We need a six-axis industrial robot arm, floor-mounted, with a long measuring boom that can be taken off. We're a specialist maker and sell through dealers. Their customers run test halls where a measuring head is swept round whole vehicles. Between campaigns the same arm does ordinary handling. Plan for 400 a year, at a works cost under €32,000 with the boom but without the cabinet.

It must handle 60 kg at 2.26 m, measured from the base's axis to the wrist centre. The load's centre may lie 200 mm beyond the tool flange and 100 mm off its axis. I want at least 130°/s on the three big axes, 220°/s at the wrist, repeatability of 0.1 mm, and no dead sector behind the base. The boom puts the head at least 1.6 m beyond the flange. Halls drift by 10 °C in a day, and the boom may not grow by more than 0.2 mm from that. The head holds our measuring module: 340 × 220 × 80 mm, 3.5 kg, M6 feet at 210 × 140. Its cable comes from a rack on the floor.

The tool flange is ISO 9409-1-100-6-M8. Our existing cabinet has the 400 V drives and a 24 V supply, and connects by one power cable and one feedback cable. The whole thing stays under 800 kg, and its base fits a 1.1 m square on a concrete floor. Dealers unload it by forklift, with tines 140 × 50. Motors and gears need IP65. ISO 10218-1 applies, and the three big axes need mechanical stops that hold at full speed and full load. We're a machine shop that works mostly on castings. We can't bore above 100 mm and we can't grind gears.

## Design

## What 60 kg at 2.26 m asks

The worst pose is the arm straight out and level. The load's centre then lies 2.26 m from the shoulder axis, so it asks 60 × 9.81 × 2.26 = 1.33 kN·m. I estimate the links at 2.25 kN·m, which makes 3.58 kN·m on axis 2. That figure decides most of the layout.

The reach is made of a 400 mm shoulder offset, an 860 mm lower arm, and a forearm of 975 mm set 210 mm across: 400 + 860 + 997 = 2,257 mm.

| Choice | Taken | Alternative | Why it loses |
|---|---|---|---|
| Shoulder | 400 mm out from axis 1 | over axis 1, links 400 mm longer | the load alone adds 235 N·m; axis 2 passes its 3.7 kN·m rating |
| Wrist motors | behind the elbow | at the wrist | 19.5 kg moved out 1 m adds 191 N·m; same result |
| Axis 2 | motor holds the arm alone | balancer | would give axis 2 more margin, but costs more; by estimate the rating covers the load by just 3% without it |
| Big castings | ductile iron | aluminium | costs more, at under half the stiffness for the same section |
| Boom tubes | carbon | aluminium | 1.68 m × 23 µm/m·K × 10 K = 0.39 mm of growth |

## Six drives

Each joint is a bought reducer with its own output bearings. We then need no large bearing seats, and three motor sizes cover six axes. Both serve the price.

| Axis | Steady need, N·m | Motor × ratio, N·m | Rated / peak, N·m | Speed |
|---|---|---|---|---|
| 1 | inertia only | 28 × 136 = 3,810 | 1,960 / 4,900 | 170°/s |
| 2 | 3,580 | 28 × 156 = 4,370 | 3,700 / 7,400 | 150°/s |
| 3 | 1,230 | 14 × 156 = 2,180 | 1,600 / 3,200 | 165°/s |
| 4 | 255 | 4.5 × 132 = 595 | 310 / 700 | 265°/s |
| 5 | 255 | 4.5 × 101 = 456 | 340 / 680 | 250°/s |
| 6 | 59 | 4.5 × 76 = 344 | 118 / 300 | 340°/s |

On axis 1, I estimate 1,100 kg·m² at full reach. The peak gives 4,900 / 1,100 = 4.5 rad/s², so full speed takes 0.7 s. Motor 2 turns at 25 × 156 = 3,900 rpm of its 4,500.

The bearings of reducer 1 see about 4.9 kN·m at rest from arm and load, and are rated for 8.8. Those of reducer 4 see about 460 N·m of 797. At axis 2's peak reducer 1 sees about 10 kN·m, allowed only in an emergency stop, so acceleration must be limited under full load too. In the turret's deck I estimate 100 MPa at full reach, to be tested.

## Three shafts through the forearm

With the wrist motors behind the elbow, their torque travels 0.6 to 0.9 m through an outer tube, a middle tube and an inner rod. Spur gears step each motor across to its shaft. The gears grow toward the forearm (33, 38, 43 teeth), so each pinion passes clear of the gears before its own.

The outer tube drives a hollow strain wave reducer that turns the wrist body. The middle tube drives reducer 5 through mitre gears. The rod drives a cross shaft, three spur gears in the fork's left cheek, a second cross shaft, and reducer 6 behind the flange.

Whirling is the danger. The 12 mm rod runs at 77 Hz, but over its free 842 mm it would whirl at about 34 Hz. A bronze bush half way halves the span; with firm support the rod alone would reach about 138 Hz. The bush is centred in the middle tube by O-rings, and how far these lower that figure is to be tested.

Backlash ahead of a reducer shows most on axes 1 and 5. On axis 1, 0.12 mm on a 94.5 mm radius, divided by 80, is 0.04 mm at a load 2.66 m out. On axis 5, 0.16 mm in the mitre gears on 28 mm and 0.08 mm in the spur gears on 38 mm make as much at the load, and up to 0.2 mm at the boom's head.

## Stops, with no dead sector

A fixed stop on axis 1 would cost the width of dog and stop. Instead, a dog under the turret pushes a slider along a track in the base. It meets a steel crush tube at 182° each way. At full speed I estimate 4.8 kJ, which is 80 kN over 60 mm. The drive's own peak gives only 4,900 / 0.224 = 22 kN, and should leave the tube whole. Pushing on through a crash, though, it adds 1.3 kJ, and the track ends after 62 mm: a stronger tube must be worked out before release.

Axis 2 stops at −60.5° and +129°, and axis 3 at −3° and +168°, all on polyurethane buffers.

## The boom

Two carbon tubes, 100 × 3 and 65 × 2.5, are bonded into turned aluminium fittings. The head's plate stands 1,844 mm beyond the flange. Boom and head weigh about 12 kg and count toward the 60 kg. Held level, they put about 164 N·m on reducer 6, which is rated 784. Fast moves of several axes together could exceed that, so the controller limits acceleration while the boom is on.

## Materials and processes at 400 a year

That number repays patterns, but no die-casting tools.

| Pieces | Material | Process | What it asks |
|---|---|---|---|
| Base, turret, lower arm, elbow housing | ductile iron | sand cast, milled | 1.5° draft, 3 mm stock; pilots over 100 mm are ground |
| Forearm, wrist body, fork | aluminium A356 | sand cast, milled | cored; iron would weigh 2.6 times as much far out |
| Spur gears | 16MnCr5 | turned, hobbed, hardened | flanks ground outside |
| Shafts, sleeves | C45 | turned or sawn | ground seats, hardened lip tracks |
| Tool flange | 42CrMo4 | turned, drilled | blind recess, which closes the grease chamber |
| Foot and connector plates, base pan, stop keeper, hose bracket | S235 | laser; bracket folded | flat outlines |
| Fork hoops | S235 | flame-cut from 40 mm plate | milled seat |
| Hood | ABS | vacuum formed | draft, 3 mm sheet |
| Boom fittings | 6061-T6 | turned | 0.15 mm glue gap |
| Head tray and lid | 5052-H32 | laser, folded | open corners |

Bought parts are the motors with brakes and encoders, reducers, mitre gears, bearings, seals, buffers, carbon tubes, connectors and clamps.

## Cables

The cabinet gives one feedback cable for six encoders, so a board in the base makes their 5 V and passes on their data. Ten leads rise through a sleeve in axis 1 and fill a quarter of its bore. Two 28 mm hoses carry those for the elbow through the hollow lower arm to a breakout box. The module's cable runs outside, from the floor to the head.

## Feet, assembly and service

Four foot plates take three M20 anchors each. With axis 2 at its peak I estimate 10 kN·m of tilt. When the arm points over one corner, the opposite foot, 0.72 m away, holds 14 kN, or under 5 kN on each of its three anchors if they share it evenly. A blow on a stop asks more, and is to be tested. Four hoops take the tines.

The base goes down first, then reducer 1, stop and turret; then reducer 2 and its motor, the lower arm, the elbow, and the forearm with its shafts built on the bench. Wrist motors, fork, reducers 5 and 6, harness, hood and boom follow. The board comes out with the connector plate. Axis 2 is zeroed by a blade in notches, the others by a 6 mm pin.

## Check against the brief

| Target | Verdict |
|---|---|
| 60 kg at 2.26 m, centre 200 / 100 mm out | to be tested; by estimate axis 2 has only 3% in hand at rest, before the harness is counted; links and harness must be weighed, and a balancer added if with the load they pass 3.7 kN·m |
| 130 and 220°/s | to be tested; the drives' speeds allow 150 and 250, but lifting the full load at full reach at 130°/s asks 3,580 × 2.27 = 8.1 kW of a 5.9 kW motor, so only for short moves, or with a larger motor 2 if the duty cycle asks it; acceleration limited under full load and with the boom |
| 0.1 mm repeatability | to be tested; if it fails, the gears ahead of the reducers must mesh closer, first those of axes 1 and 5 |
| No dead sector | met bare, ±180°; **missed** with the module's cable fitted: −60° to +30° |
| Head 1.6 m out | met, 1.84 m |
| Boom growth 0.2 mm | about 0.07 mm if the tubes grow 2 µm/m·K; to be tested |
| Module, ISO flange | met: 386 × 282 × 131 mm of room, M6 feet at 210 × 140; six M8 on a 100 mm circle |
| Cabinet | one power and one feedback cable; its plugs, encoder protocol and drive currents (37 A peak) are still to be confirmed |
| 800 kg | met, 697 kg estimated |
| 1.1 m square | met, 992 × 860 mm |
| Forklift tines | they enter, with 150 mm clear beside the screw heads. The hoops' tops are level over 146 of these, so a tine bears on its full 140 mm; under sloping corners it would find only 92, and the robot could slip. Lifting is to be tested |
| IP65 | to be tested |
| ISO 10218-1 | axis 1 needs a stronger crush tube, then all stops are to be tested; stop circuit and the rest to be assessed with the cabinet |
| No boring above 100 mm | iron pilots are ground, reducer 4's seats milled; a process must be found for fork, centre gear, reducer cover, boom socket and step collar (100.3 to 122 mm) |
| €32,000 | not costed; served by iron sand castings, shared motors, reducers that are the joint bearings, and no balancer |

The cable from the floor limits axis 1, and that can't stay. Before release it must rise through the sleeve of axis 1 with the other leads, where it takes 14² / 62² = 5% more of the bore, and get a plug at the elbow, so that the length beyond still comes off with the boom. Still to be worked out are its way in through the connector plate, an eleventh place in both lead grips, and its way from the turret to the arm. Its signals must be tested beside the motor leads. The model doesn't have this change yet: its module's cable still runs outside from the floor, with no plug at the elbow.

Weak spots I accept: the module's cable keeps axes 4 and 6 within half a turn. A used crush tube is replaced only with the turret lifted. Still open: the slider meets that tube 13° out of square, so its folding needs a trial, and the slider squarer ends if the tube tips. The outer tube has just 1 mm of wall between a keyseat and a seal seat.

design.py (build123d, millimetres) builds the pieces and their assembly, and ends with product, the parts list, where each made piece names the folder of its shop programs. Its other words: bodies: what moves as one, the first standing still; joins: how the copies of a body hold; joints: a tree, each at 0 in the pose drawn; stops: copies that meet at the end of a range; couples: gears, screws, belts and cables; followers: pushed along until they touch; cables: drawn only; order: each copy with the way it comes from, and how far; show: about six seconds of the product at work; stands: false if it is held, hung or bolted down; mounted: what a wall, door or bench holds; pushed: stays until it is moved on; yearly: how many are made in a year; spec: the ratings, loads, sizes and flows of such a product; drives: what moves each axis; tools: tool points with their payload. Part 1 of 5:

FILE: design.py
"""Six-axis industrial robot, 60 kg at 2.26 m, with a carbon measuring boom."""
import math
from collections import defaultdict, namedtuple
from functools import cache
from itertools import accumulate

from build123d import *


# ---------------------------------------------------------------- axes
SHOULDER_OUT, SHOULDER_UP = 400, 560
ARM_L, ELBOW_OFFSET, FOREARM_L = 860, 210, 975
FLANGE_L = 196
ARM_LEAN, FOREARM_LEAN, BOOM_LEAN = -12.5, 29, -2.5

# Each link's frame: x along the level axes, y to the rear, z along the link.
ARM = Pos(0, -SHOULDER_OUT, SHOULDER_UP) * Rot(ARM_LEAN, 0, 0)
ELBOW = ARM * Pos(0, 0, ARM_L) * Rot(FOREARM_LEAN - ARM_LEAN, 0, 0)
FOREARM = ELBOW * Pos(0, ELBOW_OFFSET, 0)
WRIST = FOREARM * Pos(0, 0, FOREARM_L)
HAND = WRIST * Rot(BOOM_LEAN - FOREARM_LEAN, 0, 0)

# ---------------------------------------------------------------- shop sizes
STOCK = 3  # on cast faces that are machined
DRAFT = math.tan(math.radians(1.5))
SLIP, PRESS, GLUE = 0.04, 0.01, 0.3  # on the diameter
LEAD_IN, EDGE_BREAK = 0.5, 0.3
PITCH = {3: 0.5, 4: 0.7, 5: 0.8, 6: 1, 8: 1.25, 10: 1.5, 12: 1.75, 16: 2, 20: 2.5}
TAP_DRILL = {3: 2.5, 4: 3.3, 5: 4.2, 6: 5, 8: 6.8, 10: 8.5, 12: 10.2, 16: 14, 20: 17.5}
CLEAR = {3: 3.4, 4: 4.5, 5: 5.5, 6: 6.6, 8: 9, 10: 11, 12: 13.5, 16: 17.5, 20: 22}
COUNTERBORE = {4: 8, 5: 10, 6: 11, 8: 15, 10: 18, 12: 20, 16: 26}
UP = (Align.CENTER, Align.CENTER, Align.MIN)
DOWN = (Align.CENTER, Align.CENTER, Align.MAX)
TOE_SLOPE = 30  # of the seat for the forward buffer of axis 2
SIDES = {"+X": ((1, 0, 0), (0, 0, 1)), "-X": ((-1, 0, 0), (0, 0, 1)), "+Y": ((0, 1, 0), (1, 0, 0)),
         "-Y": ((0, -1, 0), (1, 0, 0)), "+Z": ((0, 0, 1), (1, 0, 0)), "-Z": ((0, 0, -1), (1, 0, 0)),
         "toe": ((0, *polar(1, 90 + TOE_SLOPE)), (1, 0, 0))}


# ---------------------------------------------------------------- sketches and bodies
def facing(side, at=(0, 0, 0)):
    """The plane through a point that looks to one side."""
    return Plane(Vector(at), x_dir=SIDES[side][1], z_dir=SIDES[side][0])


def spots(side, at, offsets):
    return [facing(side, at).from_local_coords((u, v, 0)) for u, v in offsets]


def circle_of(side, at, pcd, count, start=None):
    """A bolt circle; it starts half a pitch off the plane's x."""
    start = 180 / count if start is None else start
    return spots(side, at, [polar(pcd / 2, start + 360 * k / count) for k in range(count)])


def four(u, v):
    return [(u, v), (-u, v), (-u, -v), (u, -v)]


def sunk(side, points, depth):
    return [Vector(p) - facing(side).z_dir * depth for p in points]


def turns(corners):
    """Each corner (u, v) as its point, and each (u, v, radius) as the start, middle and end of its arc."""
    points, out = [Vector(*c[:2]) for c in corners], []
    for k, (corner, p) in enumerate(zip(corners, points)):
        if len(corner) < 3:
            out.append([p])
            continue
        a, b, r = (points[k - 1] - p).normalized(), (points[(k + 1) % len(points)] - p).normalized(), corner[2]
        half = math.radians(a.get_angle(b)) / 2
        out.append([p + a * r / math.tan(half), p + (a + b).normalized() * (r / math.sin(half) - r), p + b * r / math.tan(half)])
    return out


def rounded(corners):
    """A polygon through (u, v) or (u, v, corner radius)."""
    arcs, edges = turns(corners), []
    for arc, after in zip(arcs, arcs[1:] + arcs[:1]):
        edges += [Edge.make_three_point_arc(*arc)] if len(arc) > 1 else []
        edges.append(Edge.make_line(arc[-1], after[0]))
    return Face(Wire(edges))


def slab(u0, u1, v0, v1, radius, inset=0):
    u0, u1, v0, v1, r = u0 + inset, u1 - inset, v0 + inset, v1 - inset, radius - inset
    return rounded([(u0, v0, r), (u1, v0, r), (u1, v1, r), (u0, v1, r)])


def disc(d):
    return Face(Wire.make_circle(d / 2))


def sector(r0, r1, half, radius):
    """A block between two radii, whose flanks are radial at an angle to both sides of u."""
    return rounded([(*polar(r, way * half), radius) for r, way in ((r0, -1), (r1, -1), (r1, 1), (r0, 1))])


def band(r0, r1, half, radius):
    """The same with arcs for its inner and outer side."""
    inner, outer = ([polar(r, a) for a in (-half, 0, half)] for r in (r0, r1))
    face = Face(Wire([Edge.make_line(inner[0], outer[0]), Edge.make_three_point_arc(*outer), Edge.make_line(outer[2], inner[2]), Edge.make_three_point_arc(*inner[::-1])]))
    return face.fillet_2d(radius, face.vertices())


def pear(r0, r1, length):
    """Two circles on the v axis and their tangents."""
    lean = math.degrees(math.asin((r0 - r1) / length))
    (u0, v0), (u1, v1) = polar(r0, lean), polar(r1, lean)
    with BuildSketch() as sketch:
        with BuildLine():
            ThreePointArc((-u0, v0), (0, -r0), (u0, v0))
            Line((u0, v0), (u1, length + v1))
            ThreePointArc((u1, length + v1), (0, length + r1), (-u1, length + v1))
            Line((-u1, length + v1), (-u0, v0))
        make_face()
    return sketch.face()


def spun(profile, plane=Plane.XY):
    """A body of revolution about the plane's normal, through (r, z) or (r, z, corner radius)."""
    return Solid.revolve(Plane.XZ * rounded(profile), 360, Axis.Z).moved(plane.location)


def boss(side, at, d, height, edge=2):
    """A drafted round boss that ends at a point."""
    return spun([(0, 0), (d / 2, 0, edge), (d / 2 + 1.5 * DRAFT * height, -height), (0, -height)], facing(side, at))


def along_x(x, sketch):
    return Plane.YZ.offset(x) * sketch


def along_z(z, sketch):
    return Plane.XY.offset(z) * sketch


def lofted(sections, first=0, last=0, ruled=True):
    """A loft, with a radius on the edge of its first and of its last face."""
    with BuildPart() as body:
        loft(sections, ruled=ruled)
        for section, radius in ((sections[0], first), (sections[-1], last)):
            if radius:
                fillet(min(body.faces(), key=lambda f: (f.center() - section.center()).length).edges(), radius)
    return body.part


def blend(radius, above=-math.inf):
    """Rounds the inside corners that the last addition made."""
    fillet([e for e in edges(Select.NEW) if e.center().Z > above], radius)


def gable(side, at):
    """Gives one end of the part that is being built its draft, to both sides of a parting at y = 0."""
    for way in (-1, 1):
        split(bisect_by=Plane(at, z_dir=facing(side).z_dir + (0, way * DRAFT, 0)), keep=Keep.BOTTOM)


# ---------------------------------------------------------------- machined features
# Each is cut from one side at some points, which lie on its mouth. rise: metal that stands above the mouth.
Seat = namedtuple("Seat", "name side points d depth open rise lead", defaults=(0, 0, STOCK, 0))  # round face or bore; open: diameter already free
Pocket = namedtuple("Pocket", "name side points u v radius depth rise", defaults=(0,))
Flat = namedtuple("Flat", "name side points u v rise")
Drilled = namedtuple("Drilled", "name side points d depth")
Sunk = namedtuple("Sunk", "name side points d depth rise", defaults=(0,))  # flat-bottomed counterbore
Reamed = namedtuple("Reamed", "name side points d depth lead", defaults=(0,))
Tapped = namedtuple("Tapped", "name side points d depth fine", defaults=(0,))  # fine: the pitch, if it isn't coarse
PLUG_D, PLUG_PITCH, PLUG_H = 10, 1, 8  # DIN 906


def port(side, points, wall):
    """Grease ports through a wall"""
    return Tapped("grease port", side, points, PLUG_D, wall + 3 * PLUG_PITCH, PLUG_PITCH)


def zero_notch(side, at):
    """A notch in a rim; a 6 mm gauge blade drops into it and its mate when the axis stands at zero"""
    return Pocket("zero notch", side, [at], 6, 16, 2.5, 6)


def tap_sizes(cut):
    """The pitch and the drill of a tapped hole."""
    return (cut.fine, cut.d - cut.fine) if cut.fine else (PITCH[cut.d], TAP_DRILL[cut.d])


def cutter(cut):
    """What one feature takes away, with its mouth at the origin."""
    if isinstance(cut, Flat):
        return Solid.make_box(cut.u, cut.v, cut.rise + 1, Plane((-cut.u / 2, -cut.v / 2, 0)))
    if isinstance(cut, Pocket):
        with BuildPart() as pocket:
            with BuildSketch(Plane.XY.offset(-cut.depth)):
                SlotOverall(cut.u, cut.v) if 2 * cut.radius == cut.v else RectangleRounded(cut.u, cut.v, cut.radius)
            extrude(amount=cut.depth + cut.rise + 1)
        return pocket.part
    r, low, top = cut.d / 2, -cut.depth, getattr(cut, "rise", 0) + 1
    if isinstance(cut, Tapped):
        pitch, drill = tap_sizes(cut)
        core, floor = drill / 2, low - 3 * pitch
        return spun([(0, floor), (core, floor), (core, low), (r, low), (r, top), (0, top)])
    if lead := getattr(cut, "lead", 0):
        low = low or -2 * lead
        return spun([(0, low - 0.6 * r * isinstance(cut, Reamed)), (r, low), (r, -lead), (r + lead + 0.2, 0.2), (r + lead + 0.2, top), (0, top)])
    return spun([(0, low), (r, low), (r, top), (0, top)])


def machine(cuts):
    """Cuts the features out of the part that is being built."""
    tools = [tool.moved(facing(cut.side, p).location) for cut, tool in zip(cuts, map(cutter, cuts)) for p in cut.points]
    if tools:
        add(tools, mode=Mode.SUBTRACT)


def bore(name, side, at, d, depth, free=0):
    """A fitting bore with a lead-in, in a face that is already machined."""
    return Seat(name, side, at if isinstance(at, list) else [at], d, depth, free, 0, LEAD_IN)


def through_bore(name, side, at, d, depth, free=0):
    """A fitting bore that is cut from behind, in line with the seat there; only its lead-in is cut from the front."""
    behind = {"+": "-", "-": "+"}[side[0]] + side[1]
    return [bore(name, behind, sunk(side, [at], depth), d, depth + STOCK + 1, free), Seat(name, side, [at], d, 0, d, 0, LEAD_IN)]


def counterbored(name, side, points, m, depth, through, rise=0):
    return [Sunk(name + " counterbores", side, points, COUNTERBORE[m], depth, rise), Drilled(name, side, points, CLEAR[m], through)]


# ---------------------------------------------------------------- turned pieces, keys and teeth
Turned = namedtuple("Turned", "outside inside", defaults=((),))  # (diameter, z), with z rising
Key = namedtuple("Key", "w h length in_shaft in_hub")  # DIN 6885; the tubes take its low form
ROD_KEY, WRIST_KEY, MAIN_KEY = Key(4, 4, 12, 2.5, 1.8), Key(6, 6, 28, 3.5, 2.8), Key(10, 8, 45, 5, 3.3)
GEAR_5_KEY, MITRE_KEY = (Key(8, 5, length, 3.1, 2) for length in (14, 18))
GEAR_4_KEY, INPUT_4_KEY = (Key(14, 6, length, 4, 2.1) for length in (18, 36))
Gear = namedtuple("Gear", "blank module teeth z0 z1 key", defaults=(None,))
Clip = namedtuple("Clip", "d thick groove lug back hole wide gap")  # DIN 471, or without lugs a plain snap ring SW
# The snap rings take no thrust from the gears; their grooves are 0.1 over the catalogue's diameter
ROD_CLIP, TUBE_CLIP = Clip(12, 1, 11.5, 3.3, 1.8, 1.7, 3.4, 3.3), Clip(25, 1.2, 24.4, 0, 1.5, 0, 0, 4)
GEAR_4_CLIP, BUSH_CLIP = Clip(45, 1.75, 42.5, 6.7, 4.7, 2.5, 6, 6), Clip(12, 1, 11.5, 0, 1.3, 0, 0, 3)
CLIP_PLAY = 0.1


def backlash(module):
    """What each wheel's teeth are thinned by. The flanks are ground to ISO grade 5 after hardening, outside this shop"""
    return 0.02 * max(module, 2)


def clip_groove(clip, z):
    """The diameter and both flanks of the groove for a circlip that stands on z."""
    return clip.groove, z - CLIP_PLAY / 2, z + clip.thick + CLIP_PLAY / 2


def neck(grooves):
    """Cuts circlip grooves into the shaft that is being built."""
    for d, z0, z1 in grooves:
        add(ring(d, d + 3, z0, z1), mode=Mode.SUBTRACT)


def steps(z, *rest):
    """A stepped outline from z, d, z, d, z ..."""
    out = []
    for d, end in zip(rest[::2], rest[1::2]):
        out, z = out + [(d, z), (d, end)], end
    return out


def broken(piece):
    """Outside and inside as (r, z), with a lead-in on each square outer corner."""
    chains = []
    for line, way in ((piece.outside, 1), (piece.inside, -1)):
        points, chain = [(d / 2, z) for d, z in line], []
        for k, (r, z) in enumerate(points):
            before = points[k - 1] if k else (r - 2 * way, z)
            after = points[k + 1] if k + 1 < len(points) else (r - 2 * way, z)
            if before[1] == z and after[0] == r and (r - before[0]) * way > 2 * LEAD_IN:
                chain += [(r - way * LEAD_IN, z), (r, z + LEAD_IN)]
            elif after[1] == z and before[0] == r and (r - after[0]) * way > 2 * LEAD_IN:
                chain += [(r, z - LEAD_IN), (r - way * LEAD_IN, z)]
            else:
                chain.append((r, z))
        chains.append(chain)
    return chains


def half_section(piece):
    outside, inside = broken(piece)
    return Plane.XZ * rounded(outside + (inside[::-1] or [(0, outside[-1][1]), (0, outside[0][1])]))


def keyseat(key, d, z):
    return Pocket("keyseat", "+X", [(d / 2, 0, z)], key.length, key.w, key.w / 2, key.in_shaft)


def keyway(key, d, z0, z1):
    return Solid.make_box(d / 2 + key.in_hub, key.w, z1 - z0, Plane((0, -key.w / 2, z0)))


def half_tooth(module, teeth, r, thinned):
    """Half the angle of a 20 degree involute tooth at a radius."""
    pitch, pressure = module * teeth / 2, math.radians(20)
    roll = math.acos(min(1, pitch * math.cos(pressure) / r))
    return math.degrees((math.pi * module / 2 - thinned) / (2 * pitch) + math.tan(pressure) - pressure - math.tan(roll) + roll)


def tooth_outline(module, teeth):
    root, tip = module * (teeth / 2 - 1.25), module * (teeth / 2 + 1)
    radii, edges = [root + (tip + 0.3 - root) * k / 5 for k in range(6)], []
    for k in range(teeth):
        rise, fall, after = ([polar(r, 360 * n / teeth + way * half_tooth(module, teeth, r, backlash(module))) for r in radii] for n, way in ((k, -1), (k, 1), (k + 1, -1)))
        edges += [Edge.make_spline([Vector(p) for p in rise]), Edge.make_line(rise[-1], fall[-1]),
                  Edge.make_spline([Vector(p) for p in fall[::-1]]), Edge.make_line(fall[0], after[0])]
    return Face(Wire(edges))


def spur_gear(gear, cuts=()):
    low, high = gear.blank.outside[0][1], gear.blank.outside[-1][1]
    with BuildPart() as wheel:
        revolve(half_section(gear.blank))
        extrude(along_z(low - 1, tooth_outline(gear.module, gear.teeth)), amount=high - low + 2, dir=(0, 0, 1), mode=Mode.INTERSECT)
        if gear.key:
            add(keyway(gear.key, min(gear.blank.inside)[0], low, high), mode=Mode.SUBTRACT)
        machine(cuts)
    return wheel.part


def turned(piece, cuts=(), grooves=()):
    with BuildPart() as part:
        revolve(half_section(piece))
        neck(grooves)
        machine(cuts)
    return part.part


# ---------------------------------------------------------------- bought units
GAP = 0.45  # between the fixed and the moving part of a unit
CORD, GROOVE_W, GROOVE_DEEP, GROOVE_OUT = 2, 2.5, 1.55, 2.5  # face seal round a pilot: squeezed 22%, groove filled 81%


def ring(d0, d1, z0, z1):
    return spun([(d0 / 2, z0), (d1 / 2, z0), (d1 / 2, z1), (d0 / 2, z1)])


def groove(pilot, z0):
    return ring(pilot + 2 * GROOVE_OUT - GROOVE_W, pilot + 2 * GROOVE_OUT + GROOVE_W, z0, z0 + GROOVE_DEEP)


# Servo motors, IEC 60072 flanges: the flange face is z = 0 and the shaft points up.
Plug = namedtuple("Plug", "thread pitch length nose")
M23, M40 = Plug(23, 1, 46, 16), Plug(40, 1.5, 76, 26)
Motor = namedtuple("Motor", "side pilot pcd screw flange length shaft reach key end_screw plugs swivel")  # swivel: of its angled sockets
MAIN_MOTOR = Motor(155, 130, 165, 10, 14, 246, 32, 58, MAIN_KEY, 12, (M40, M23), -90)
ELBOW_MOTOR = MAIN_MOTOR._replace(length=186, plugs=(M23, M23), swivel=0)
WRIST_MOTOR = Motor(96, 80, 100, 6, 10, 200, 19, 40, WRIST_KEY, 6, (M23, M23), 0)  # short, so that it passes over the hood with the arm laid back
MOTOR_SHOULDER, MOTOR_CAP = 4, 34


def motor_sockets(motor):
    """Where the power and the feedback plug seat."""
    return [Pos((motor.side + plug.thread + 11) / 2, 0, MOTOR_CAP + 30 - motor.length) * Rot(motor.swivel, 0, 0) * Pos(0, way * (plug.thread + 7) / 2, 0)
            for plug, way in zip(motor.plugs, (-1, 1))]


def motor_key_z(motor):
    return (MOTOR_SHOULDER + motor.reach) / 2


def motor_end(motor):
    return Tapped("end screw", "+Z", [(0, 0, motor.reach)], motor.end_screw, 2.5 * motor.end_screw)


def rotor_outline(motor, gap):
    """Encoder disc, brake disc and magnet core on their shaft"""
    r, z, out = motor.shaft / 2 + 3 + gap, -motor.length, []
    for share, z0, z1 in ((0.2, z + 12, z + 16), (0.32, z + 44, z + 52), (0.24, z + 72, -28)):
        out += [(r, z0 - gap), (share * motor.side + gap, z0 - gap), (share * motor.side + gap, z1 + gap), (r, z1 + gap)]
    return [(0, out[0][1]), *out[1:], (r, MOTOR_SHOULDER)]


def motor_case(motor):
    half, back = motor.side / 2, MOTOR_CAP - motor.length
    notch = motor.pcd / 2 * math.sqrt(0.5) - 1.1 * motor.screw
    with BuildPart() as case:
        extrude(slab(-half, half, -half, half, 0.15 * motor.side), amount=-back, dir=(0, 0, -1))
        with BuildSketch(Plane.XY.offset(back)):
            with Locations(four(notch + half / 2, notch + half / 2)):
                RectangleRounded(half, half, 1.4 * motor.screw)
        extrude(amount=-back - motor.flange, mode=Mode.SUBTRACT)
        add(boss("-Z", (0, 0, -motor.length), motor.pcd - 3.4 * motor.screw, MOTOR_CAP, 10))
        Cylinder(motor.pilot / 2 - SLIP / 2, MOTOR_SHOULDER - 0.5, align=UP)
        for seat, plug in zip(motor_sockets(motor), motor.plugs):
            with Locations(seat * Pos(-4, 0, 0)):
                Box(plug.thread + 11, plug.thread + 3, plug.thread + 3, align=DOWN)
            with Locations(seat):
                Cylinder(plug.thread / 2, 9, align=UP)
        add([spun([*rotor_outline(motor, GAP), (0, MOTOR_SHOULDER)]), groove(motor.pilot, -GROOVE_DEEP)], mode=Mode.SUBTRACT)
        machine([Drilled("flange", "+Z", circle_of("+Z", (0, 0, 0), motor.pcd, 4), CLEAR[motor.screw], motor.flange + 1),
                 Drilled("cap screws", "-Z", circle_of("-Z", (0, 0, -motor.length), 0.5 * motor.side, 4), 9, 4)])
    return case.part


def motor_rotor(motor):
    r = motor.shaft / 2
    with BuildPart() as rotor:
        add(spun([*rotor_outline(motor, 0), (r, MOTOR_SHOULDER), (r, motor.reach - 1), (r - 1, motor.reach), (0, motor.reach)]))
        machine([keyseat(motor.key, motor.shaft, motor_key_z(motor)), motor_end(motor)])
    return rotor.part


# Reducers with their own output bearings: the case flange starts at z = 0 and the output looks up.
Ring = namedtuple("Ring", "pcd count m")
Reducer = namedtuple("Reducer", "flange thick body below above out out_z input case_bolts out_bolts out_seal tail", defaults=(0, 0))  # tail: of the carrier, behind the case
REDUCER_1 = Reducer(347, 26, 290, 40, 56, 270, 64, 96, Ring(320, 8, 16), Ring(240, 12, 12), 210)
REDUCER_2 = Reducer(295, 25, 246, 48, 63, 220, 75, 46, Ring(272, 12, 12), Ring(180, 12, 16))
REDUCER_3 = Reducer(238, 22, 202, 43, 36, 140, 61, 46, Ring(222, 16, 8), Ring(86, 8, 16))
REDUCER_4 = Reducer(190, 42, 148, 22, 42, 150, 48, 58, Ring(172, 12, 6), Ring(136, 8, 8), 88)
REDUCER_5 = Reducer(160, 12, 122, 13, 36, 96, 44, 42, Ring(144, 12, 6), Ring(78, 12, 8), 60)
REDUCER_6 = Reducer(133, 16, 113, 11, 37, 94, 40, 24, Ring(123, 16, 5), Ring(78, 12, 6), 60, 11)
CAPPED = (REDUCER_2, REDUCER_3)  # a cap closes the carrier in front, and the input gear comes in from behind on its motor
SUNK_4, SUNK_5 = 24, 17  # depth of the screw heads in case 4 and in carrier 5
PILOT_PLAY = 0.02  # on the diameter, so that a motor and its reducer lie within 0.03 of one axis
SEAT_4_OVER = 0.08  # reducer 4's seats are milled in aluminium, to F8; its shafts reach 500 and more to their next bearing
DOWEL_D, DOWEL_L, DOWEL_OUT, SLOT_OVER, DIAMOND = 8, 16, 6, 2, (3.5, 6)
DOWEL_6_D, PILOT_6_D, PILOT_6_L, CASE_6_SEAL = 5, 40, 4, 106  # the tool flange is centred in carrier 6; the O-ring of case 6 lies round its pilot
ZERO_PIN_D, ZERO_4, ZERO_6 = 6, (0, REDUCER_4.case_bolts.pcd / 2), (REDUCER_6.case_bolts.pcd / 2, 0)  # the pin passes between two screws of the case
DRAIN_1 = port("-Z", [(*polar(132, 55), -REDUCER_1.below)], 12)  # in the case, whence a hose leads to a plug on the outside of the base
INPUT_SCREW_L, INPUT_SCREW_IN, CARRIER_CAP_D, CAP_T = 60, 22, 47, 7
CENTRE_FLANGE_D, CENTRE_FLANGE_Z, CENTRE_BOLTS, CENTRE_SEAL = 120, 79, Ring(107, 6, 5), 80
TUBE_4_D, TUBE_5_D, ROD_D = 45, 25, 12


def bolts(side, at, bolt_ring):
    return circle_of(side, at, bolt_ring.pcd, bolt_ring.count)


def carrier_5_bolts(side, at):
    """Two groups of four, so that their threads stay clear of the wrist's gear well."""
    return [p for p in bolts(side, at, REDUCER_5.out_bolts) if abs(p.Y) > REDUCER_5.out_bolts.pcd / 4]


def dowel_of(unit):
    """The diameter of the dowel that clocks a carrier, and how far it stands off the axis."""
    return DOWEL_6_D if unit is REDUCER_6 else DOWEL_D, unit.out_bolts.pcd / (-2 if unit is REDUCER_5 else 2)


def dowel_spot(side, at, reducer):
    return spots(side, at, [(dowel_of(reducer)[1], 0)])


def dowel_slot(name, side, points, d=DOWEL_D):
    """The pilot centres and the dowel only clocks, so its slot is close across and runs toward the axis"""
    return Pocket(name, side, points, d + SLOT_OVER, d + SLIP, (d + SLIP) / 2, DOWEL_OUT + 1)


def carrier_outline(unit, gap):
    rear, front = min(unit.out, unit.body - (52 if unit is REDUCER_1 else 24)) / 2 + gap, (unit.out - PILOT_PLAY) / 2 + gap
    return [(rear, -unit.below - unit.tail - gap), (rear, 3 - gap), (front + 3, 3 - gap), (front + 3, unit.thick - 3 + gap), (front, unit.thick - 3 + gap),
            (front, unit.out_z - LEAD_IN), (front - LEAD_IN, unit.out_z)]


def output_threads(unit):
    return Tapped("output", "+Z", bolts("+Z", (0, 0, unit.out_z), unit.out_bolts), unit.out_bolts.m, 2.2 * unit.out_bolts.m)


def reducer_case(unit):
    holes, m = bolts("+Z", (0, 0, unit.thick), unit.case_bolts), unit.case_bolts.m
    with BuildPart() as case:
        with Locations((0, 0, -unit.below)):
            Cylinder((unit.body - PILOT_PLAY) / 2, unit.below + unit.above, align=UP)
        chamfer(case.edges().filter_by(GeomType.CIRCLE), 1)
        Cylinder(unit.flange / 2, unit.thick, align=UP)
        add(spun([(0, -unit.below - unit.tail - GAP), *carrier_outline(unit, GAP), (0, unit.out_z)]), mode=Mode.SUBTRACT)
        if unit is REDUCER_6:
            add(ring(unit.body - 2 * GROOVE_DEEP, unit.flange, -(unit.below + GROOVE_W) / 2, -(unit.below - GROOVE_W) / 2), mode=Mode.SUBTRACT)
            machine([Drilled("way for the zero pin", "+Z", [(*ZERO_6, unit.thick)], CLEAR[ZERO_PIN_D], unit.thick + 1)])
        else:
            add(groove(unit.body, 0), mode=Mode.SUBTRACT)
        machine([Drilled("flange", "+Z", holes, CLEAR[m], unit.thick + 1)])
        if unit is REDUCER_1:
            machine([DRAIN_1])
        if unit is REDUCER_4:
            machine([Sunk("heads", "+Z", holes, COUNTERBORE[m], SUNK_4), Drilled("way for the zero pin", "+Z", [(*ZERO_4, unit.thick)], CLEAR[ZERO_PIN_D], unit.thick + 1)])
            back, r0, r1 = -unit.below, unit.input / 2 + 0.5, unit.body / 2 - 6
            add(spun([(r0, back - 3), (r1, back - 3), (r1, back), (r1 - 4, back), (r1 - 4, back - 1), (r0, back - 1)]))  # end shield, which carries the input's lip seal
        if unit is REDUCER_5:
            add(groove(unit.body, unit.thick - GROOVE_DEEP), mode=Mode.SUBTRACT)
            back, r0, r1 = -unit.below, unit.input / 2 + 0.5, unit.body / 2 - 2
            add(spun([(r0, back - 4), (r1, back - 4), (r1, back), (r1 - 8, back), (r1 - 8, back - 1), (r0, back - 1)]))  # end shield
            machine([Drilled("way to the carrier bolts", "-Z", bolts("-Z", (0, 0, back - 4), unit.out_bolts), 17, 3.5)])
    return case.part


def reducer_carrier(unit):
    r, m = unit.input / 2 + 0.5, unit.out_bolts.m
    with BuildPart() as carrier:
        add(spun([(r, -unit.below - unit.tail), *carrier_outline(unit, 0), (r, unit.out_z)]))
        add(ring(unit.input, unit.input + 5, -unit.below if unit in CAPPED else 4 - GAP, 8 + GAP), mode=Mode.SUBTRACT)
        if unit is REDUCER_5:
            machine(counterbored("through bolts", "-Z", carrier_5_bolts("-Z", (0, 0, -unit.below)), m, SUNK_5, unit.below + unit.out_z + 1))
        else:
            machine([output_threads(unit)])
        if unit.out_seal:
            add(groove(unit.out_seal, unit.out_z - GROOVE_DEEP), mode=Mode.SUBTRACT)
        machine([Reamed("dowel", "+Z", dowel_spot("+Z", (0, 0, unit.out_z), unit), dowel_of(unit)[0], DOWEL_L - DOWEL_OUT)])
        if unit is REDUCER_6:
            machine([bore("pilot", "+Z", (0, 0, unit.out_z), PILOT_6_D, PILOT_6_L + 1)])
    return carrier.part


def reducer_input(unit, outline, more=(), cuts=()):
    with BuildPart() as shaft:
        revolve(half_section(outline))
        add(ring(unit.input - 1, unit.input + 4, 4, 8))  # its bearing in the carrier; in reducers 2 and 3 its teeth
        if more:
            add(more, mode=Mode.SUBTRACT)
        machine(cuts)
    return shaft.part


def input_gear(unit, motor_z):
    """The input pinion of reducers 2 and 3. It has no bearing of its own: the motor's shaft carries it between the reducer's spur gears."""
    low, end = motor_z + MOTOR_SHOULDER + 0.5, motor_z + MAIN_MOTOR.reach
    high = end + INPUT_SCREW_L - INPUT_SCREW_IN
    outline = Turned(steps(low, unit.input, high), steps(low, MAIN_MOTOR.shaft + SLIP / 2, end, CLEAR[MAIN_MOTOR.end_screw], high))
    return reducer_input(unit, outline, [keyway(MAIN_KEY, MAIN_MOTOR.shaft, low, end)])


CENTRE_THREADS = Tapped("centre gear", "+Z", bolts("+Z", (0, 0, CENTRE_FLANGE_Z), CENTRE_BOLTS), CENTRE_BOLTS.m, 13)

# Mitre gears: the cone's apex is the origin and the hub lies below it.
Mitre = namedtuple("Mitre", "module teeth face bore hub back key")
LARGE_MITRE, SMALL_MITRE = Mitre(2, 28, 9, TUBE_5_D, 40, 56, MITRE_KEY), Mitre(1.5, 24, 7, ROD_D, 22, 30, ROD_KEY)
MITRE_CLIP_Z, MITRE_SHAFT_END = -14.2, -11.5  # in front of a small mitre gear


def mitre_gear(gear):
    m, s = gear.module, math.sqrt(0.5)
    cone = m * gear.teeth / 2 / s
    toe = 1 - gear.face / cone

    def on_cone(height, share=1, angle=0):
        return Vector(*polar((cone + height) * s, angle), (height - cone) * s) * share

    def gap(share):
        heights = (-1.25 * m, -0.1 * m, 1.1 * m)
        angles = [180 / gear.teeth - half_tooth(m, gear.teeth / s, cone + h, 2 * backlash(m)) / s for h in heights]
        left, right = ([on_cone(h, share, way * a) for h, a in zip(heights, angles)] for way in (1, -1))
        back = Plane(on_cone(0, share), z_dir=on_cone(0))
        left, right = ([p.project_to_plane(back) for p in flank] for flank in (left, right))
        return Wire([Edge.make_three_point_arc(*left), Edge.make_line(left[2], right[2]), Edge.make_three_point_arc(*right[::-1]), Edge.make_line(right[0], left[0])])

    rim = [(p.X, p.Z) for p in (on_cone(-2.2 * m), on_cone(m), on_cone(m, toe), on_cone(-1.6 * m, toe))]
    with BuildPart() as wheel:
        add(spun([(gear.bore / 2, -gear.back), (gear.hub / 2, -gear.back), (gear.hub / 2, rim[0][1]), *rim, (gear.bore / 2, rim[-1][1])]))
        with PolarLocations(0, gear.teeth, start_angle=180 / gear.teeth):
            add(Solid.make_loft([gap(toe - 0.05), gap(1.05)], True), mode=Mode.SUBTRACT)
        add(keyway(gear.key, gear.bore, -gear.back, 0), mode=Mode.SUBTRACT)
    return wheel.part


BEARINGS = {"6001": (12, 28, 8), "6005": (25, 47, 12), "6801": (12, 21, 5), "6805": (25, 37, 7), "6809": (45, 58, 7), "6812": (60, 78, 10)}
HEADS = {3: (5.5, 2.5), 4: (7, 3), 5: (8.5, 4), 6: (10, 5), 8: (13, 6), 10: (16, 8), 12: (18, 10), 16: (24, 14), 20: (30, 17)}  # ISO 4762: head, key
BUTTONS = {4: (7.6, 2.2, 2.5), 5: (9.5, 2.75, 3), 6: (10.5, 3.3, 4)}  # ISO 7380: head, height, key
# Lip seals: shaft, seat, width. Their lips pass keyseats and grooves on a fitting sleeve
SLEEVE_LIP, TUBE_4_LIP, TUBE_5_LIP, ROD_LIP, NECK_LIP, CHEEK_LIP = (70, 90, 10), (50, 62, 5), (25, 35, 4), (12, 18, 3), (25, 42, 7), (60, 70, 7)
END_WASHERS = {6: (6.6, 22, 2), 12: (13, 37, 5)}  # bore, outside, thickness
# Shims: bore, outside, thickness. They are picked in steps of 0.05 beforehand, from the measured seats and the mounting distance marked on each mitre gear.
ROD_SHIM, TUBE_SHIM = (12, 15, 1), (25, 32, 1)
SEAL_RACE = (TUBE_4_D, TUBE_4_LIP[0], 8)
WASHER_M8 = (8.4, 16, 1.6)  # ISO 7089
LOCK_WASHER, LUG_T, LUG_L, LUG_D = (6.4, 11, 1), 1, 19, 5.6
LIMITER_D, LIMITER_RIM = 8, 1


def make_bearing_ring(number, outer):
    d, outside, width = BEARINGS[number]
    split_d = d + 0.32 * (outside - d)
    with BuildPart() as part:
        add(ring(split_d + 0.6, outside, 0, width) if outer else ring(d, split_d, 0, width))
    return part.part


def make_screw(m, length, button=False):
    d, high, key = BUTTONS[m] if button else (HEADS[m][0], m, HEADS[m][1])
    crown = [(d / 2, 0.15 * high), (0.42 * d, 0.6 * high), (0.24 * d, high)] if button else [(d / 2, 0.9 * high), (0.45 * d, high)]
    with BuildPart() as screw:
        revolve(Plane.XZ * rounded([(0, -length), (m / 2 - 0.4, -length), (m / 2, 0.4 - length), (m / 2, 0), (d / 2, 0), *crown, (0, high)]))
        with BuildSketch(Plane.XY.offset(high)):
            RegularPolygon(key / 2, 6, major_radius=False)
        extrude(amount=-0.55 * high, mode=Mode.SUBTRACT)
    return screw.part


def make_key(key):
    with BuildPart() as part:
        with BuildSketch():
            SlotOverall(key.length, key.w)
        extrude(amount=key.h)
    return part.part


def make_o_ring(pilot):
    with BuildPart() as part:
        Torus(pilot / 2 + GROOVE_OUT, CORD / 2)
    return part.part


def make_plain_ring(d0, d1, length):
    with BuildPart() as part:
        add(ring(d0, d1, 0, length))
    return part.part


def revolved(profile):
    with BuildPart() as part:
        revolve(Plane.XZ * rounded(profile))
    return part.part


def make_end_cap(d):
    r = d / 2 + 2 * PRESS
    return revolved([(0, 0), (r, 0), (r, -CAP_T), (r - 2, -CAP_T), (r - 2, -2), (0, -2)])


def make_shaft_seal(size):
    """Open toward the grease above it."""
    r, span, width = size[0] / 2, (size[1] - size[0]) / 2, size[2]
    lip = -0.1 / span
    return revolved([(r + u * span, v * width) for u, v in ((1, 1), (1, 0), (0.2, 0), (lip, 0.6), (lip, 0.7), (0.25, 0.8), (0.4, 0.2), (0.8, 0.2), (0.8, 1))])


def make_circlip(clip):
    r, eye_x = clip.groove / 2, (clip.gap + clip.wide) / 2
    with BuildPart() as part:
        with BuildSketch():
            Circle(r + clip.lug)
            with Locations((0, 0.2 * clip.back)):
                Circle(r + 0.8 * clip.back, mode=Mode.INTERSECT)
            with Locations((0, -r)):
                RectangleRounded(clip.gap + 2 * clip.wide, 2 * clip.lug, clip.hole)
                Rectangle(clip.gap, 3 * clip.lug, mode=Mode.SUBTRACT)
            Circle(r, mode=Mode.SUBTRACT)
            Circle(r + clip.lug, mode=Mode.INTERSECT)
            with Locations([(x, -math.sqrt((r + 0.55 * clip.lug) ** 2 - x ** 2)) for x in (-eye_x, eye_x)]):
                Circle(clip.hole / 2, mode=Mode.SUBTRACT)
        extrude(amount=clip.thick)
    return part.part


def make_snap_ring(clip):
    with BuildPart() as part:
        add(ring(clip.groove, clip.groove + 2 * clip.back, 0, clip.thick))
        with Locations((0, -clip.groove / 2, 0)):
            Box(clip.gap, 4 * clip.back, 4 * clip.thick, mode=Mode.SUBTRACT)
    return part.part


NIPPLE_IN, NIPPLE_OUT = 7, 22
SPACER_L, SPACER_STUD, SPACER_TAPPED = 70, 10, 14  # M6, 10 across flats
EYE_M, EYE_STUD, THUMB_L = 10, 17, 8


def make_drain_nipple():
    with BuildPart() as nipple:
        add([ring(6, PLUG_D, -NIPPLE_IN, 2), ring(6, 15, 2, NIPPLE_OUT)])
        with BuildSketch(Plane.XY.offset(2)):
            RegularPolygon(8, 6, major_radius=False)
            Circle(3, mode=Mode.SUBTRACT)
        extrude(amount=6)
        machine([Drilled("hose", "+Z", [(0, 0, NIPPLE_OUT)], DRAIN_HOSE_D, 14)])
    return nipple.part


def make_spacer():
    with BuildPart() as spacer:
        with BuildSketch():
            RegularPolygon(5, 6, major_radius=False)
        extrude(amount=SPACER_L)
        Cylinder(3, SPACER_STUD, align=DOWN)
        machine([Tapped("screw", "+Z", [(0, 0, SPACER_L)], 6, SPACER_TAPPED)])
    return spacer.part


def make_eye_bolt():
    with BuildPart() as bolt:
        add(spun([(0, -EYE_STUD), (EYE_M / 2, -EYE_STUD), (EYE_M / 2, 0), (12.5, 0), (12.5, 4), (7, 9), (0, 9)]))
        with Locations((0, 0, 23)):
            Torus(17.5, 5, rotation=(90, 0, 90))
    return bolt.part


def make_thumb_screw():
    return revolved([(0, -THUMB_L), (2, -THUMB_L), (2, 0), (4, 0), (4, 6), (8, 6, 0.5), (8, 9.5, 0.5), (0, 9.5)])


def make_earth_lug():
    with BuildPart() as lug:
        add(ring(6.4, 12, 0, LUG_T))
        with Locations((9, 0, 0)):
            Box(8, 0.85 * LUG_D, LUG_T, align=UP)
        add(spun([(LUG_D / 2 - LUG_T, 12), (LUG_D / 2, 12), (LUG_D / 2, LUG_L), (LUG_D / 2 - LUG_T, LUG_L)], facing("+X", (0, 0, LUG_D / 2 + 0.1))))
    return lug.part


def make_plug(plug):
    r, nut, end = plug.thread / 2, plug.length // 3, plug.length
    return revolved([(r, 0), (r + 2, 0), (r + 2, nut), (r + 0.5, nut + 1), (r + 0.5, 0.75 * end), (plug.nose / 2, end), (0, end), (0, 10), (r, 10)])


def make_grease_plug():
    """Its taper of 1 in 16 is left out"""
    with BuildPart() as plug:
        Cylinder(PLUG_D / 2, PLUG_H, align=DOWN)
        chamfer(plug.edges().filter_by(GeomType.CIRCLE), 0.6 * PLUG_PITCH)
        with BuildSketch():
            RegularPolygon(2.5, 6, major_radius=False)
        extrude(amount=-4, mode=Mode.SUBTRACT)
    return plug.part


def make_clinch_nut():
    return revolved([(2, -0.9), (2.7, -0.9), (2.7, 0), (3.95, 0), (3.95, 2), (2, 2)])


def make_dowel(d, length):
    return turned(Turned(steps(0, d, length)))


def make_diamond_pin():
    """Its head is relieved to two lands, which stand across the line to the pilot"""
    u, v = DIAMOND
    with BuildPart() as pin:
        revolve(half_section(Turned(steps(0, DOWEL_D + 2 * PRESS, DOWEL_L - DOWEL_OUT, DOWEL_D - PRESS, DOWEL_L))))
        with BuildSketch(Plane.XY.offset(DOWEL_L)):
            Circle(DOWEL_D)
            Polygon((u, 0), (0, v), (-u, 0), (0, -v), mode=Mode.SUBTRACT)
        extrude(amount=-DOWEL_OUT, mode=Mode.SUBTRACT)
    return pin.part


HOSE_D, TOOL_HOSE_D, TOOL_CABLE_D, LEAD_D, POWER_LEAD_D, EARTH_D, DRAIN_HOSE_D = 28, 20, 14, 9, 14, 4, 10
# The leads cross axis 1 bare, side by side, and fill a quarter of its sleeve: diameter, x, y
LEADS = {"motor 1": (POWER_LEAD_D, -9, 18), "motor 2": (POWER_LEAD_D, 9, 18), "encoder 1": (LEAD_D, 6, 3), "encoder 2": (LEAD_D, 18, 3),
         "motor 3": (LEAD_D, -18, 3), "motor 4": (LEAD_D, -6, 3), "motor 5": (LEAD_D, -12, -9), "motor 6": (LEAD_D, 0, -9),
         "earth": (EARTH_D, 0, -19), "arm encoders": (LEAD_D, 12, -9)}
GRIP_PLAN, GRIP_FEET, GRIP_FOOT_H, GRIP_H = (-34, 34, -30, 68, 8), [(-20, 59), (20, 59)], 4, 20
CLAMP_W, CLAMP_L, CLAMP_H, CLAMP_PITCH, CLAMP_PLATE = 80, 30, 40, 40, 3  # DIN 3015-3, group 4
CLIP_REACH, CLIP_T = 22, 1.5
SHELL_40, SHELL_28, SHELL_22 = Plug(63.5, 25.4 / 16, 90, 32), Plug(44.5, 25.4 / 18, 56, 34), Plug(34.9, 25.4 / 18, 56, 32)  # MIL-DTL-5015
Socket = namedtuple("Socket", "plug flange holes screw back_d")
SOCKETS, SOCKET_BACK, SOCKET_T, SOCKET_SEAT = {"Power": Socket(SHELL_40, 70, 27.8, 4, 59), "Feedback": Socket(SHELL_22, 41, 15.9, 3, 33)}, 22, 4, 12
JUNCTION = (150, 110, 60)  # along y, along z, high
JUNCTION_HOLES, JUNCTION_SOCKETS = [(0, -82), (0, 82)], [(-27, SHELL_28), (28, SHELL_22)]
GLANDS, GLAND_H = [(v, h) for v in (-45, -15, 15, 45) for h in (15, 45)], 20  # M16, 20 across flats


def make_hose_clamp():
    with BuildPart() as clamp:
        Box(CLAMP_L, CLAMP_W, CLAMP_H, align=UP)
        fillet(clamp.edges().filter_by(Axis.X).group_by(Axis.Z)[-1], 3)
        with Locations((0, 0, CLAMP_H)):
            Box(CLAMP_L, CLAMP_W - 8, CLAMP_PLATE, align=UP)
        with Locations([(0, way * CLAMP_PITCH / 2, CLAMP_H / 2) for way in (-1, 1)]):
            Cylinder(HOSE_D / 2, CLAMP_L, rotation=(0, 90, 0), mode=Mode.SUBTRACT)
        Hole(CLEAR[8] / 2)
    return clamp.part


def make_hose_clip():
    r = TOOL_HOSE_D / 2 + 0.25
    with BuildPart() as clip:
        with BuildSketch(Plane.YZ):
            with Locations((-CLIP_REACH, 0)):
                Rectangle(CLIP_REACH + 9, CLIP_T, align=Align.MIN)
            with Locations((-CLIP_REACH, r + CLIP_T + 0.2)):
                Circle(r + CLIP_T)
                Circle(r, mode=Mode.SUBTRACT)
        extrude(amount=8, both=True)
        Hole(CLEAR[8] / 2)
    return clip.part


def make_lead_grip():
    """Its frame opens, and each lead is laid into a slit rubber insert; drawn as one body"""
    with BuildPart() as grip:
        extrude(along_z(GRIP_FOOT_H, slab(*GRIP_PLAN)), amount=GRIP_H - GRIP_FOOT_H)
        with Locations(GRIP_FEET):
            Cylinder(7, GRIP_FOOT_H, align=UP)
            Hole(CLEAR[6] / 2)
        for d, x, y in LEADS.values():
            with Locations((x, y)):
                Hole(d / 2)
    return grip.part


def make_cable_tie(r, d=TOOL_CABLE_D):
    """A strap round a tube and the cable beside it."""
    cable = d / 2 + 1
    with BuildPart() as tie:
        extrude(pear(r + 1.4, cable + 1.4, r + cable), amount=7.6, dir=(0, 0, 1))
        extrude(pear(r, cable, r + cable), amount=7.6, dir=(0, 0, 1), mode=Mode.SUBTRACT)
    return tie.part


def make_socket(size):
    """It sits behind the plate, and stays on the harness when its screws are undone from outside."""
    with BuildPart() as socket:
        extrude(slab(*[way * size.flange / 2 for way in (-1, 1, -1, 1)], 4), amount=SOCKET_T)
        add([ring(0, size.back_d, -SOCKET_BACK, 0), ring(0, size.plug.thread, SOCKET_T, SOCKET_SEAT + 9)])
        with Locations(four(size.holes, size.holes)):
            Hole(size.screw / 2)
    return socket.part


def junction_seat(u):
    return facing("-Y", (u, -JUNCTION[0] / 2, JUNCTION[2] / 2)).location


def make_junction_box():
    long, wide, high = JUNCTION
    with BuildPart() as box:
        Box(wide, long, high, align=UP)
        fillet(box.edges().filter_by(Axis.Z), 6)
        Box(24, long + 28, 4, align=UP)
        with Locations(JUNCTION_HOLES):
            Hole(CLEAR[5] / 2)
        add([junction_seat(u) * ring(0, plug.thread, 0, 9) for u, plug in JUNCTION_SOCKETS])
        with BuildSketch(*[facing("-X", (-wide / 2, v, h)) for v, h in GLANDS]):
            RegularPolygon(10, 6, major_radius=False)
        extrude(amount=GLAND_H)
    return box.part


# ---------------------------------------------------------------- cast bodies
FOOT_T = 25
BASE_R, BASE_HALF_W, BASE_FLAT, BASE_WALL = 284, 216, 292, 15
BASE_HEM, BASE_DECK, BASE_SEAT, BASE_RIM, DECK_T = 29, 202, 205, 259, 17
FOOT_X, FOOT_Y, LUG_R, LUG_TOP = 262, 245, 38, 58
BASE_CORE_D, BASE_FLAT_WALL = 282, 21
BASE_GRIP = Plane((-12, 180, 96), (-1, 0, 0), (0, 1, 0)).location  # its screws face the connector window
GRIP_POST, GRIP_POST_Z, TURRET_CLAMP_AT = (-50, 26, 163, 181, 6), 134, (-132, -172, 404)
TURRET_CLAMP = Pos(TURRET_CLAMP_AT) * Rot(0, 0, 235)
BASE_RIBS, BASE_RIB, BASE_RIB_T = (0, 28, 152, 180, 223, 270, 317), [(150, 200), (150, 150, 10), (BASE_R, 70), (380, 70), (380, 200)], 16  # angles; r, z
# The stop of axis 1: a dog under the turret takes a slider along a milled track in the base, until it meets a crush tube at 182 degrees each way
# A tube folds at 80 kN over 60 mm: 4.8 kJ, what arm, 60 kg and rotor bring at 170 degrees a second. It bears on the track's end, and is replaced after a crash.
TRACK_ANGLE, TRACK_R, TRACK_HALF, TRACK_FLOOR = 45, (203, 251), 48, 200
TRACK_WALLS, TRACK_TOP = (187, 276, 66, 6), 240
DOG_R, DOG_HALF, DOG_Z, SLIDER_HALF = (213, 249), 6, 250, 12
SLIDER_TRAVEL = DOG_HALF + SLIDER_HALF + 2
ZERO_1 = polar(260, TRACK_ANGLE)
FRONT_PAD, FRONT_PAD_TOP = (62, 146, -288, -240, 8), 226


def clamp_post(clamp):
    """The cast blade that a hose clamp stands on."""
    return lofted([clamp * along_z(z, slab(-9, 9, -36, 36, 6, inset)) for z, inset in ((0, 0), (-88, -2.5))])


def base_plan(z, inset):
    return along_z(z, slab(-BASE_HALF_W - 10, BASE_HALF_W + 10, -BASE_FLAT - 5.5, BASE_FLAT + 5.5, 34, inset))


def base_track():
    """The walls and ends of the stop's track, as cast."""
    with BuildPart() as walls:
        extrude(along_z(BASE_DECK - 2, band(*TRACK_WALLS)), amount=TRACK_TOP - BASE_DECK + 2, taper=1.5)
        extrude(along_z(BASE_DECK - 4, band(TRACK_R[0] + STOCK + 1, TRACK_R[1] - STOCK - 1, TRACK_HALF + 3, 12)), amount=TRACK_TOP - BASE_DECK + 6, taper=-1.5, mode=Mode.SUBTRACT)
    return walls.part.rotate(Axis.Z, TRACK_ANGLE)


@cache
def base_skin():
    rim = BASE_R - DRAFT * (BASE_RIM - BASE_HEM)
    with BuildPart() as body:
        add(lofted([base_plan(BASE_HEM, 0), base_plan(BASE_DECK, 3.5)], last=6))
        add(spun([(0, BASE_HEM), (BASE_R, BASE_HEM), (rim, BASE_RIM, 3), (rim - 9, BASE_RIM, 3), (rim - 12, BASE_DECK, 6),
                  (181, BASE_DECK, 2), (179, BASE_SEAT + STOCK), (0, BASE_SEAT + STOCK)]))
        for x, y in four(FOOT_X, FOOT_Y):
            u0, u1 = sorted((math.copysign(BASE_HALF_W - 50, x), x + math.copysign(LUG_R + 3, x)))
            add(lofted([along_z(z, slab(u0, u1, y - LUG_R - 3, y + LUG_R + 3, LUG_R, inset)) for z, inset in ((BASE_HEM, 0), (LUG_TOP + 2, 1))], last=5))
            blend(5, BASE_HEM + 1)
        add([boss("-Z", (x, y, FOOT_T - STOCK), 2 * LUG_R - 4, 10, 1) for x, y in four(FOOT_X, FOOT_Y)])
        add(base_track())
        add(lofted([along_z(z, slab(*FRONT_PAD, inset)) for z, inset in ((BASE_DECK - 4, 0), (FRONT_PAD_TOP, 1))], last=4))
    return body.part


def base_rib():
    thin, thick = BASE_RIB_T / 2 - DRAFT * (BASE_DECK - BASE_HEM) / 2, BASE_RIB_T / 2 + DRAFT * (BASE_DECK - BASE_HEM) / 2
    with BuildPart() as rib:
        extrude(Plane.XZ * rounded(BASE_RIB), amount=BASE_RIB_T, both=True)
        extrude(Plane.YZ * rounded([(-thin, BASE_HEM), (thin, BASE_HEM), (thick, BASE_DECK), (-thick, BASE_DECK)]), amount=400, both=True, mode=Mode.INTERSECT)
    return rib.part

@cache
def base_room():
    """The hollow under the deck, round the ring that carries reducer 1 and the ribs that tie it to the wall"""
    low, roof, r, eye = BASE_HEM - 40, BASE_DECK - DECK_T, BASE_R - BASE_WALL, BASE_CORE_D / 2
    with BuildPart() as room:
        add(lofted([along_z(z, slab(-BASE_HALF_W + 5, BASE_HALF_W - 5, BASE_FLAT_WALL - BASE_FLAT, BASE_FLAT - BASE_FLAT_WALL, 26, inset))
                    for z, inset in ((low, 3), (BASE_HEM, 0), (roof, 5))], last=8))
        add(spun([(0, low), (r - 3, low), (r, BASE_HEM), (r - 5, roof, 9), (eye, roof), (eye - 3, BASE_RIM), (0, BASE_RIM)]))
        add(spun([(eye, 178), (176, 178, 4), (186, roof), (eye, roof)]), mode=Mode.SUBTRACT)
        post = lofted([along_z(z, slab(*GRIP_POST, inset)) for z, inset in ((GRIP_POST_Z, 0), (roof + 3, -1.5))])
        add([post, *[base_rib().rotate(Axis.Z, a) for a in BASE_RIBS]], mode=Mode.SUBTRACT)
    return room.part


TURRET_HEM, TURRET_TOP, TURRET_R, TURRET_WALL = 266, 322, 312, 14
TURRET_FOOT, MOTOR_1_SEAT, MOTOR_1_AT, SPACER_SEAT = 264, 355, (-120, 90), 328
TURRET_PLAN = [(-312, -348, 70), (128, -348, 40), (128, 362, 100), (-312, 362, 125)]
BARREL_R, BARREL_SEAT, BARREL_END, MOTOR_2_SEAT, MOTOR_2_WELL = 168, -150, 14, -75, 143
PEDESTAL = [(316, -56, 108, -328, -142), (380, -56, 76, -425, -172), (450, -56, 40, -500, -208), (520, -56, 16, -548, -238), (575, -56, 2, -558, -252)]  # z, x0, x1, y0, y1
PEDESTAL_ROOM = [(TURRET_HEM, -36, 78, -302, -178), (330, -36, 76, -302, -180), (380, -36, 54, -380, -198), (450, -36, 20, -380, -232)]
# The bed: round the cores of the pedestal and the stop post the deck is solid down to its hem, and carries the arm's moment into the hub
TURRET_BED, BED_Z = [(-120, 0), (-262, -125, 20), (-262, -215, 20), (-206, -360), (140, -360), (140, 0)], TURRET_HEM + 1
# The web beside the pedestal, and the wing under reducer 2: x0, x1 and (y, z). The arm's haunch passes them by 5 or more, also with its buffer squeezed.
KNEES = [(-74, -50, [(-290, 316), (-340, 316), (-480, 404), (-480, 430), (-410, 410)]), (-144, -52, [(-308, 316), (-346, 316), (-342, 410), (-316, 424)])]
TURRET_RIDGE = [(-305, 316), (-138, 316), (-142, 436, 14)]  # y, z
RIDGE_X = -256
# Solid polyurethane buffers: from full speed with 60 kg, the rear one of axis 2 stops its link within 7 degrees, short of the hood, and those of axis 3 within 9.
# The forward one of axis 2 bears peak and weight, 76 kN (9.6 MPa), and takes the 1.6 kJ of the loaded arm at full speed in half its height.
Buffer = namedtuple("Buffer", "d high m stud shore")
SHOULDER_BUFFER, FORWARD_BUFFER, ELBOW_BUFFER = Buffer(80, 40, 12, 20, 95), Buffer(100, 50, 12, 20, 90), Buffer(40, 40, 8, 16, 95)
BUFFER_AT, ARM_STOPS = (-222, 160, 156), (-60.5, 129)  # on the lower arm; the leans at which it meets its post, and at which the arm's flank meets the forward buffer
TOE_AT, TOE_R, TOE_TIP, TOE_HEEL, TOE_TOP = (-146, -412, 297), 54, -457, -322, 332  # the toe of the deck, which carries that buffer
STOP_POST, STOP_POST_R = (-266, -178, -210, -135), 30


def turret_plan(z, inset):
    return along_z(z, rounded([(x - math.copysign(inset, x), y - math.copysign(inset, y), r - inset) for x, y, r in TURRET_PLAN]))


def turret_deck(inset, low):
    top, r = TURRET_TOP - inset, TURRET_R - inset
    with BuildPart() as deck:
        add(lofted([turret_plan(low, inset), turret_plan(top, inset + 1.2)], last=20 - inset))
        add(spun([(0, low), (r, low), (r - 5, top, 30 - inset), (0, top)], Plane.XY.rotated((0, 0, 120))))
    return deck.part


@cache
def turret_upright():
    """The shoulder barrel on its pedestal."""
    axis = facing("+X", (0, -SHOULDER_OUT, SHOULDER_UP))
    with BuildPart() as body:
        add(lofted([along_z(z, slab(*plan, 18)) for z, *plan in PEDESTAL], ruled=False))
        add(spun([(0, BARREL_SEAT - STOCK), (BARREL_R - 2, BARREL_SEAT - STOCK), (BARREL_R, -70), (BARREL_R - 3, BARREL_END, 14), (0, BARREL_END)], axis))
        blend(8)
        extrude(rounded([(BARREL_END, -600), (BARREL_END, -486, 20), (130, -330), (130, -600)]), amount=SHOULDER_UP, dir=(0, 0, 1), mode=Mode.SUBTRACT)  # blunts the lip of the motor well
        add(boss("-Y", (-30, -SHOULDER_OUT - 112, SHOULDER_UP - 132), 34, 60, 4))  # fixture boss
        add(spun([(0, MOTOR_2_SEAT + STOCK), (MOTOR_2_WELL - 4, MOTOR_2_SEAT + STOCK, 12), (MOTOR_2_WELL + 6, 130), (0, 130)], axis), mode=Mode.SUBTRACT)
        add(spun([(0, -99), (119, -99, 3), (121, -160), (0, -160)], axis), mode=Mode.SUBTRACT)  # room for reducer 2
    return body.part


def turret_ridge():
    """The rib that carries the line of the hood's cheek down to the deck."""
    with BuildPart() as rib:
        extrude(along_x(RIDGE_X, rounded(TURRET_RIDGE)), amount=40, both=True)
        extrude(Plane.XZ * rounded([(RIDGE_X - 18, 310), (RIDGE_X + 12, 310), (RIDGE_X + 8, 470), (RIDGE_X - 8, 470)]), amount=400, both=True, mode=Mode.INTERSECT)
        fillet([e for f in rib.faces() if abs(f.normal_at().X) > 0.9 for e in f.edges() if e.center().Z > TURRET_TOP], 5)
    return rib.part


def turret_post():
    x, y, z = BUFFER_AT
    met = Plane(ARM * Rot(ARM_STOPS[0] - ARM_LEAN, 0, 0) * facing("-Y", (x, y + SHOULDER_BUFFER.high, z)).location)
    with BuildPart() as post:
        loft([along_z(TURRET_TOP - 6, slab(*STOP_POST, STOP_POST_R)), along_z(500, slab(*STOP_POST, STOP_POST_R, 4))])
        split(bisect_by=met, keep=Keep.BOTTOM)
    return post.part


def turret_knee():
    with BuildPart() as knee:
        for x0, x1, outline in KNEES:
            extrude(along_x(x0, rounded(outline)), amount=x1 - x0, dir=(1, 0, 0))
    return knee.part


def turret_toe():
    x = TOE_AT[0]
    with BuildPart() as toe:
        loft([along_z(z, rounded([(x - r, TOE_TIP + TOE_R - r, r - 4), (x + r, TOE_TIP + TOE_R - r, r - 4), (x + r, TOE_HEEL + r - TOE_R, 6), (x - r, TOE_HEEL + r - TOE_R, 6)]))
              for z, r in ((TURRET_HEM, TOE_R), (TOE_TOP, TOE_R - 2))])
        split(bisect_by=facing("toe", TOE_AT), keep=Keep.BOTTOM)
    return toe.part


@cache
def turret_skin():
    x, y = MOTOR_1_AT
    with BuildPart() as body:
        add(turret_deck(0, TURRET_HEM))
        add(turret_upright())
        add([turret_knee(), turret_toe(), turret_ridge(), turret_post(), clamp_post(TURRET_CLAMP)])
        add(lofted([along_z(z, slab(x - 79, x + 79, y - 79, y + 79, 24, inset)) for z, inset in ((TURRET_TOP - 4, 0), (MOTOR_1_SEAT + STOCK, 1.5))]))
        blend(6)
        add([boss("+Z", (x, y, SPACER_SEAT + 2), 18, 12, 1) for x, y in GRIP_FEET])
    return body.part


def turret_hub():
    return boss("-Z", (0, 0, TURRET_FOOT - STOCK), 286, 55)


def turret_dog():
    """It strikes the stop slider of axis 1"""
    with BuildPart() as dog:
        extrude(along_z(BED_Z + 2, sector(*DOG_R, DOG_HALF, 3)), amount=DOG_Z - BED_Z - 2, taper=1.5)
    return dog.part.rotate(Axis.Z, TRACK_ANGLE + 180)


@cache
def turret_room():
    """The hollows of deck, pedestal and stop post, and the chambers of the first gear stage"""
    with BuildPart() as room:
        add(turret_deck(TURRET_WALL, TURRET_HEM))
        extrude(along_z(BED_Z, rounded(TURRET_BED)), amount=TURRET_TOP - BED_Z, dir=(0, 0, 1), mode=Mode.SUBTRACT)
        add(boss("-Z", (*ZERO_1, BED_Z), 24, 45), mode=Mode.SUBTRACT)
        add(lofted([along_z(z, slab(*plan, 12)) for z, *plan in PEDESTAL_ROOM]))
        add(lofted([along_z(z, slab(*STOP_POST, STOP_POST_R, wall)) for z, wall in ((TURRET_HEM, 18), (422, 22))], last=6))
        add(spun([(0, -100), (BARREL_R - 4, -100), (BARREL_R - 4, 130), (0, 130)], facing("+X", (0, -SHOULDER_OUT, SHOULDER_UP))), mode=Mode.SUBTRACT)
        add([turret_hub(), boss("-Z", (*MOTOR_1_AT, BED_Z), 154, 49, 6)], mode=Mode.SUBTRACT)
        add([boss("+Z", (0, 0, 304), 194, 50, 4), spun([(0, 277), (62, 277, 3), (62, MOTOR_1_SEAT + STOCK), (0, MOTOR_1_SEAT + STOCK)], facing("+Z", MOTOR_1_AT))])
    return room.part


HOOD_WALL, HOOD_BLEND, HOOD_SHEET = 3, 3, (-300, 110, -150, 350, 10)
HOOD_BRIM = [(-288, -134, 24), (96, -134, 55), (96, 337, 62), (-288, 337, 88)]
HOOD_FOOT = (-232, 80, -120, 316)  # x0, x1, y0, y1; its front leans back for draft
HOOD_ROOF = (-218, -8, -28, 386)
HOOD_FRONT_Z, HOOD_REAR_Z, HOOD_EDGE = 612, 684, 48
HOOD_CHEEK_X, HOOD_CHEEK_Z = -260, (462, 622)
HOOD_BEVEL_Z, HOOD_BEVEL = 593, 28  # its height over axis 1 and its slope: room for the lower arm while the rear buffer gives
HOOD_PULL = 11.2  # it leaves its tool leaning back by this angle


def hood_block(foot, roof, heights, edge, inset, bevels=()):
    """A drafted block with a roof that falls to the front, and round edges."""
    low, high = TURRET_TOP - 20, max(heights) + 20
    walls = [Plane(axis * a + (0, 0, low), z_dir=(axis * (high - low) + (0, 0, a - b)) * way)
             for a, b, axis, way in zip(foot, roof, [Vector(1, 0)] * 2 + [Vector(0, 1)] * 2, (-1, 1) * 2)]
    top = Plane((0, roof[2], heights[0]), z_dir=(0, heights[0] - heights[1], roof[3] - roof[2]))
    with BuildPart() as block:
        extrude(along_z(low, rounded(four(500, 500))), amount=500)
        for wall in (*walls, top, *bevels):
            split(bisect_by=wall.offset(-inset), keep=Keep.BOTTOM)
        fillet([e for e in block.edges() if e.center().Z > low + 1], edge - inset)
    return block.part
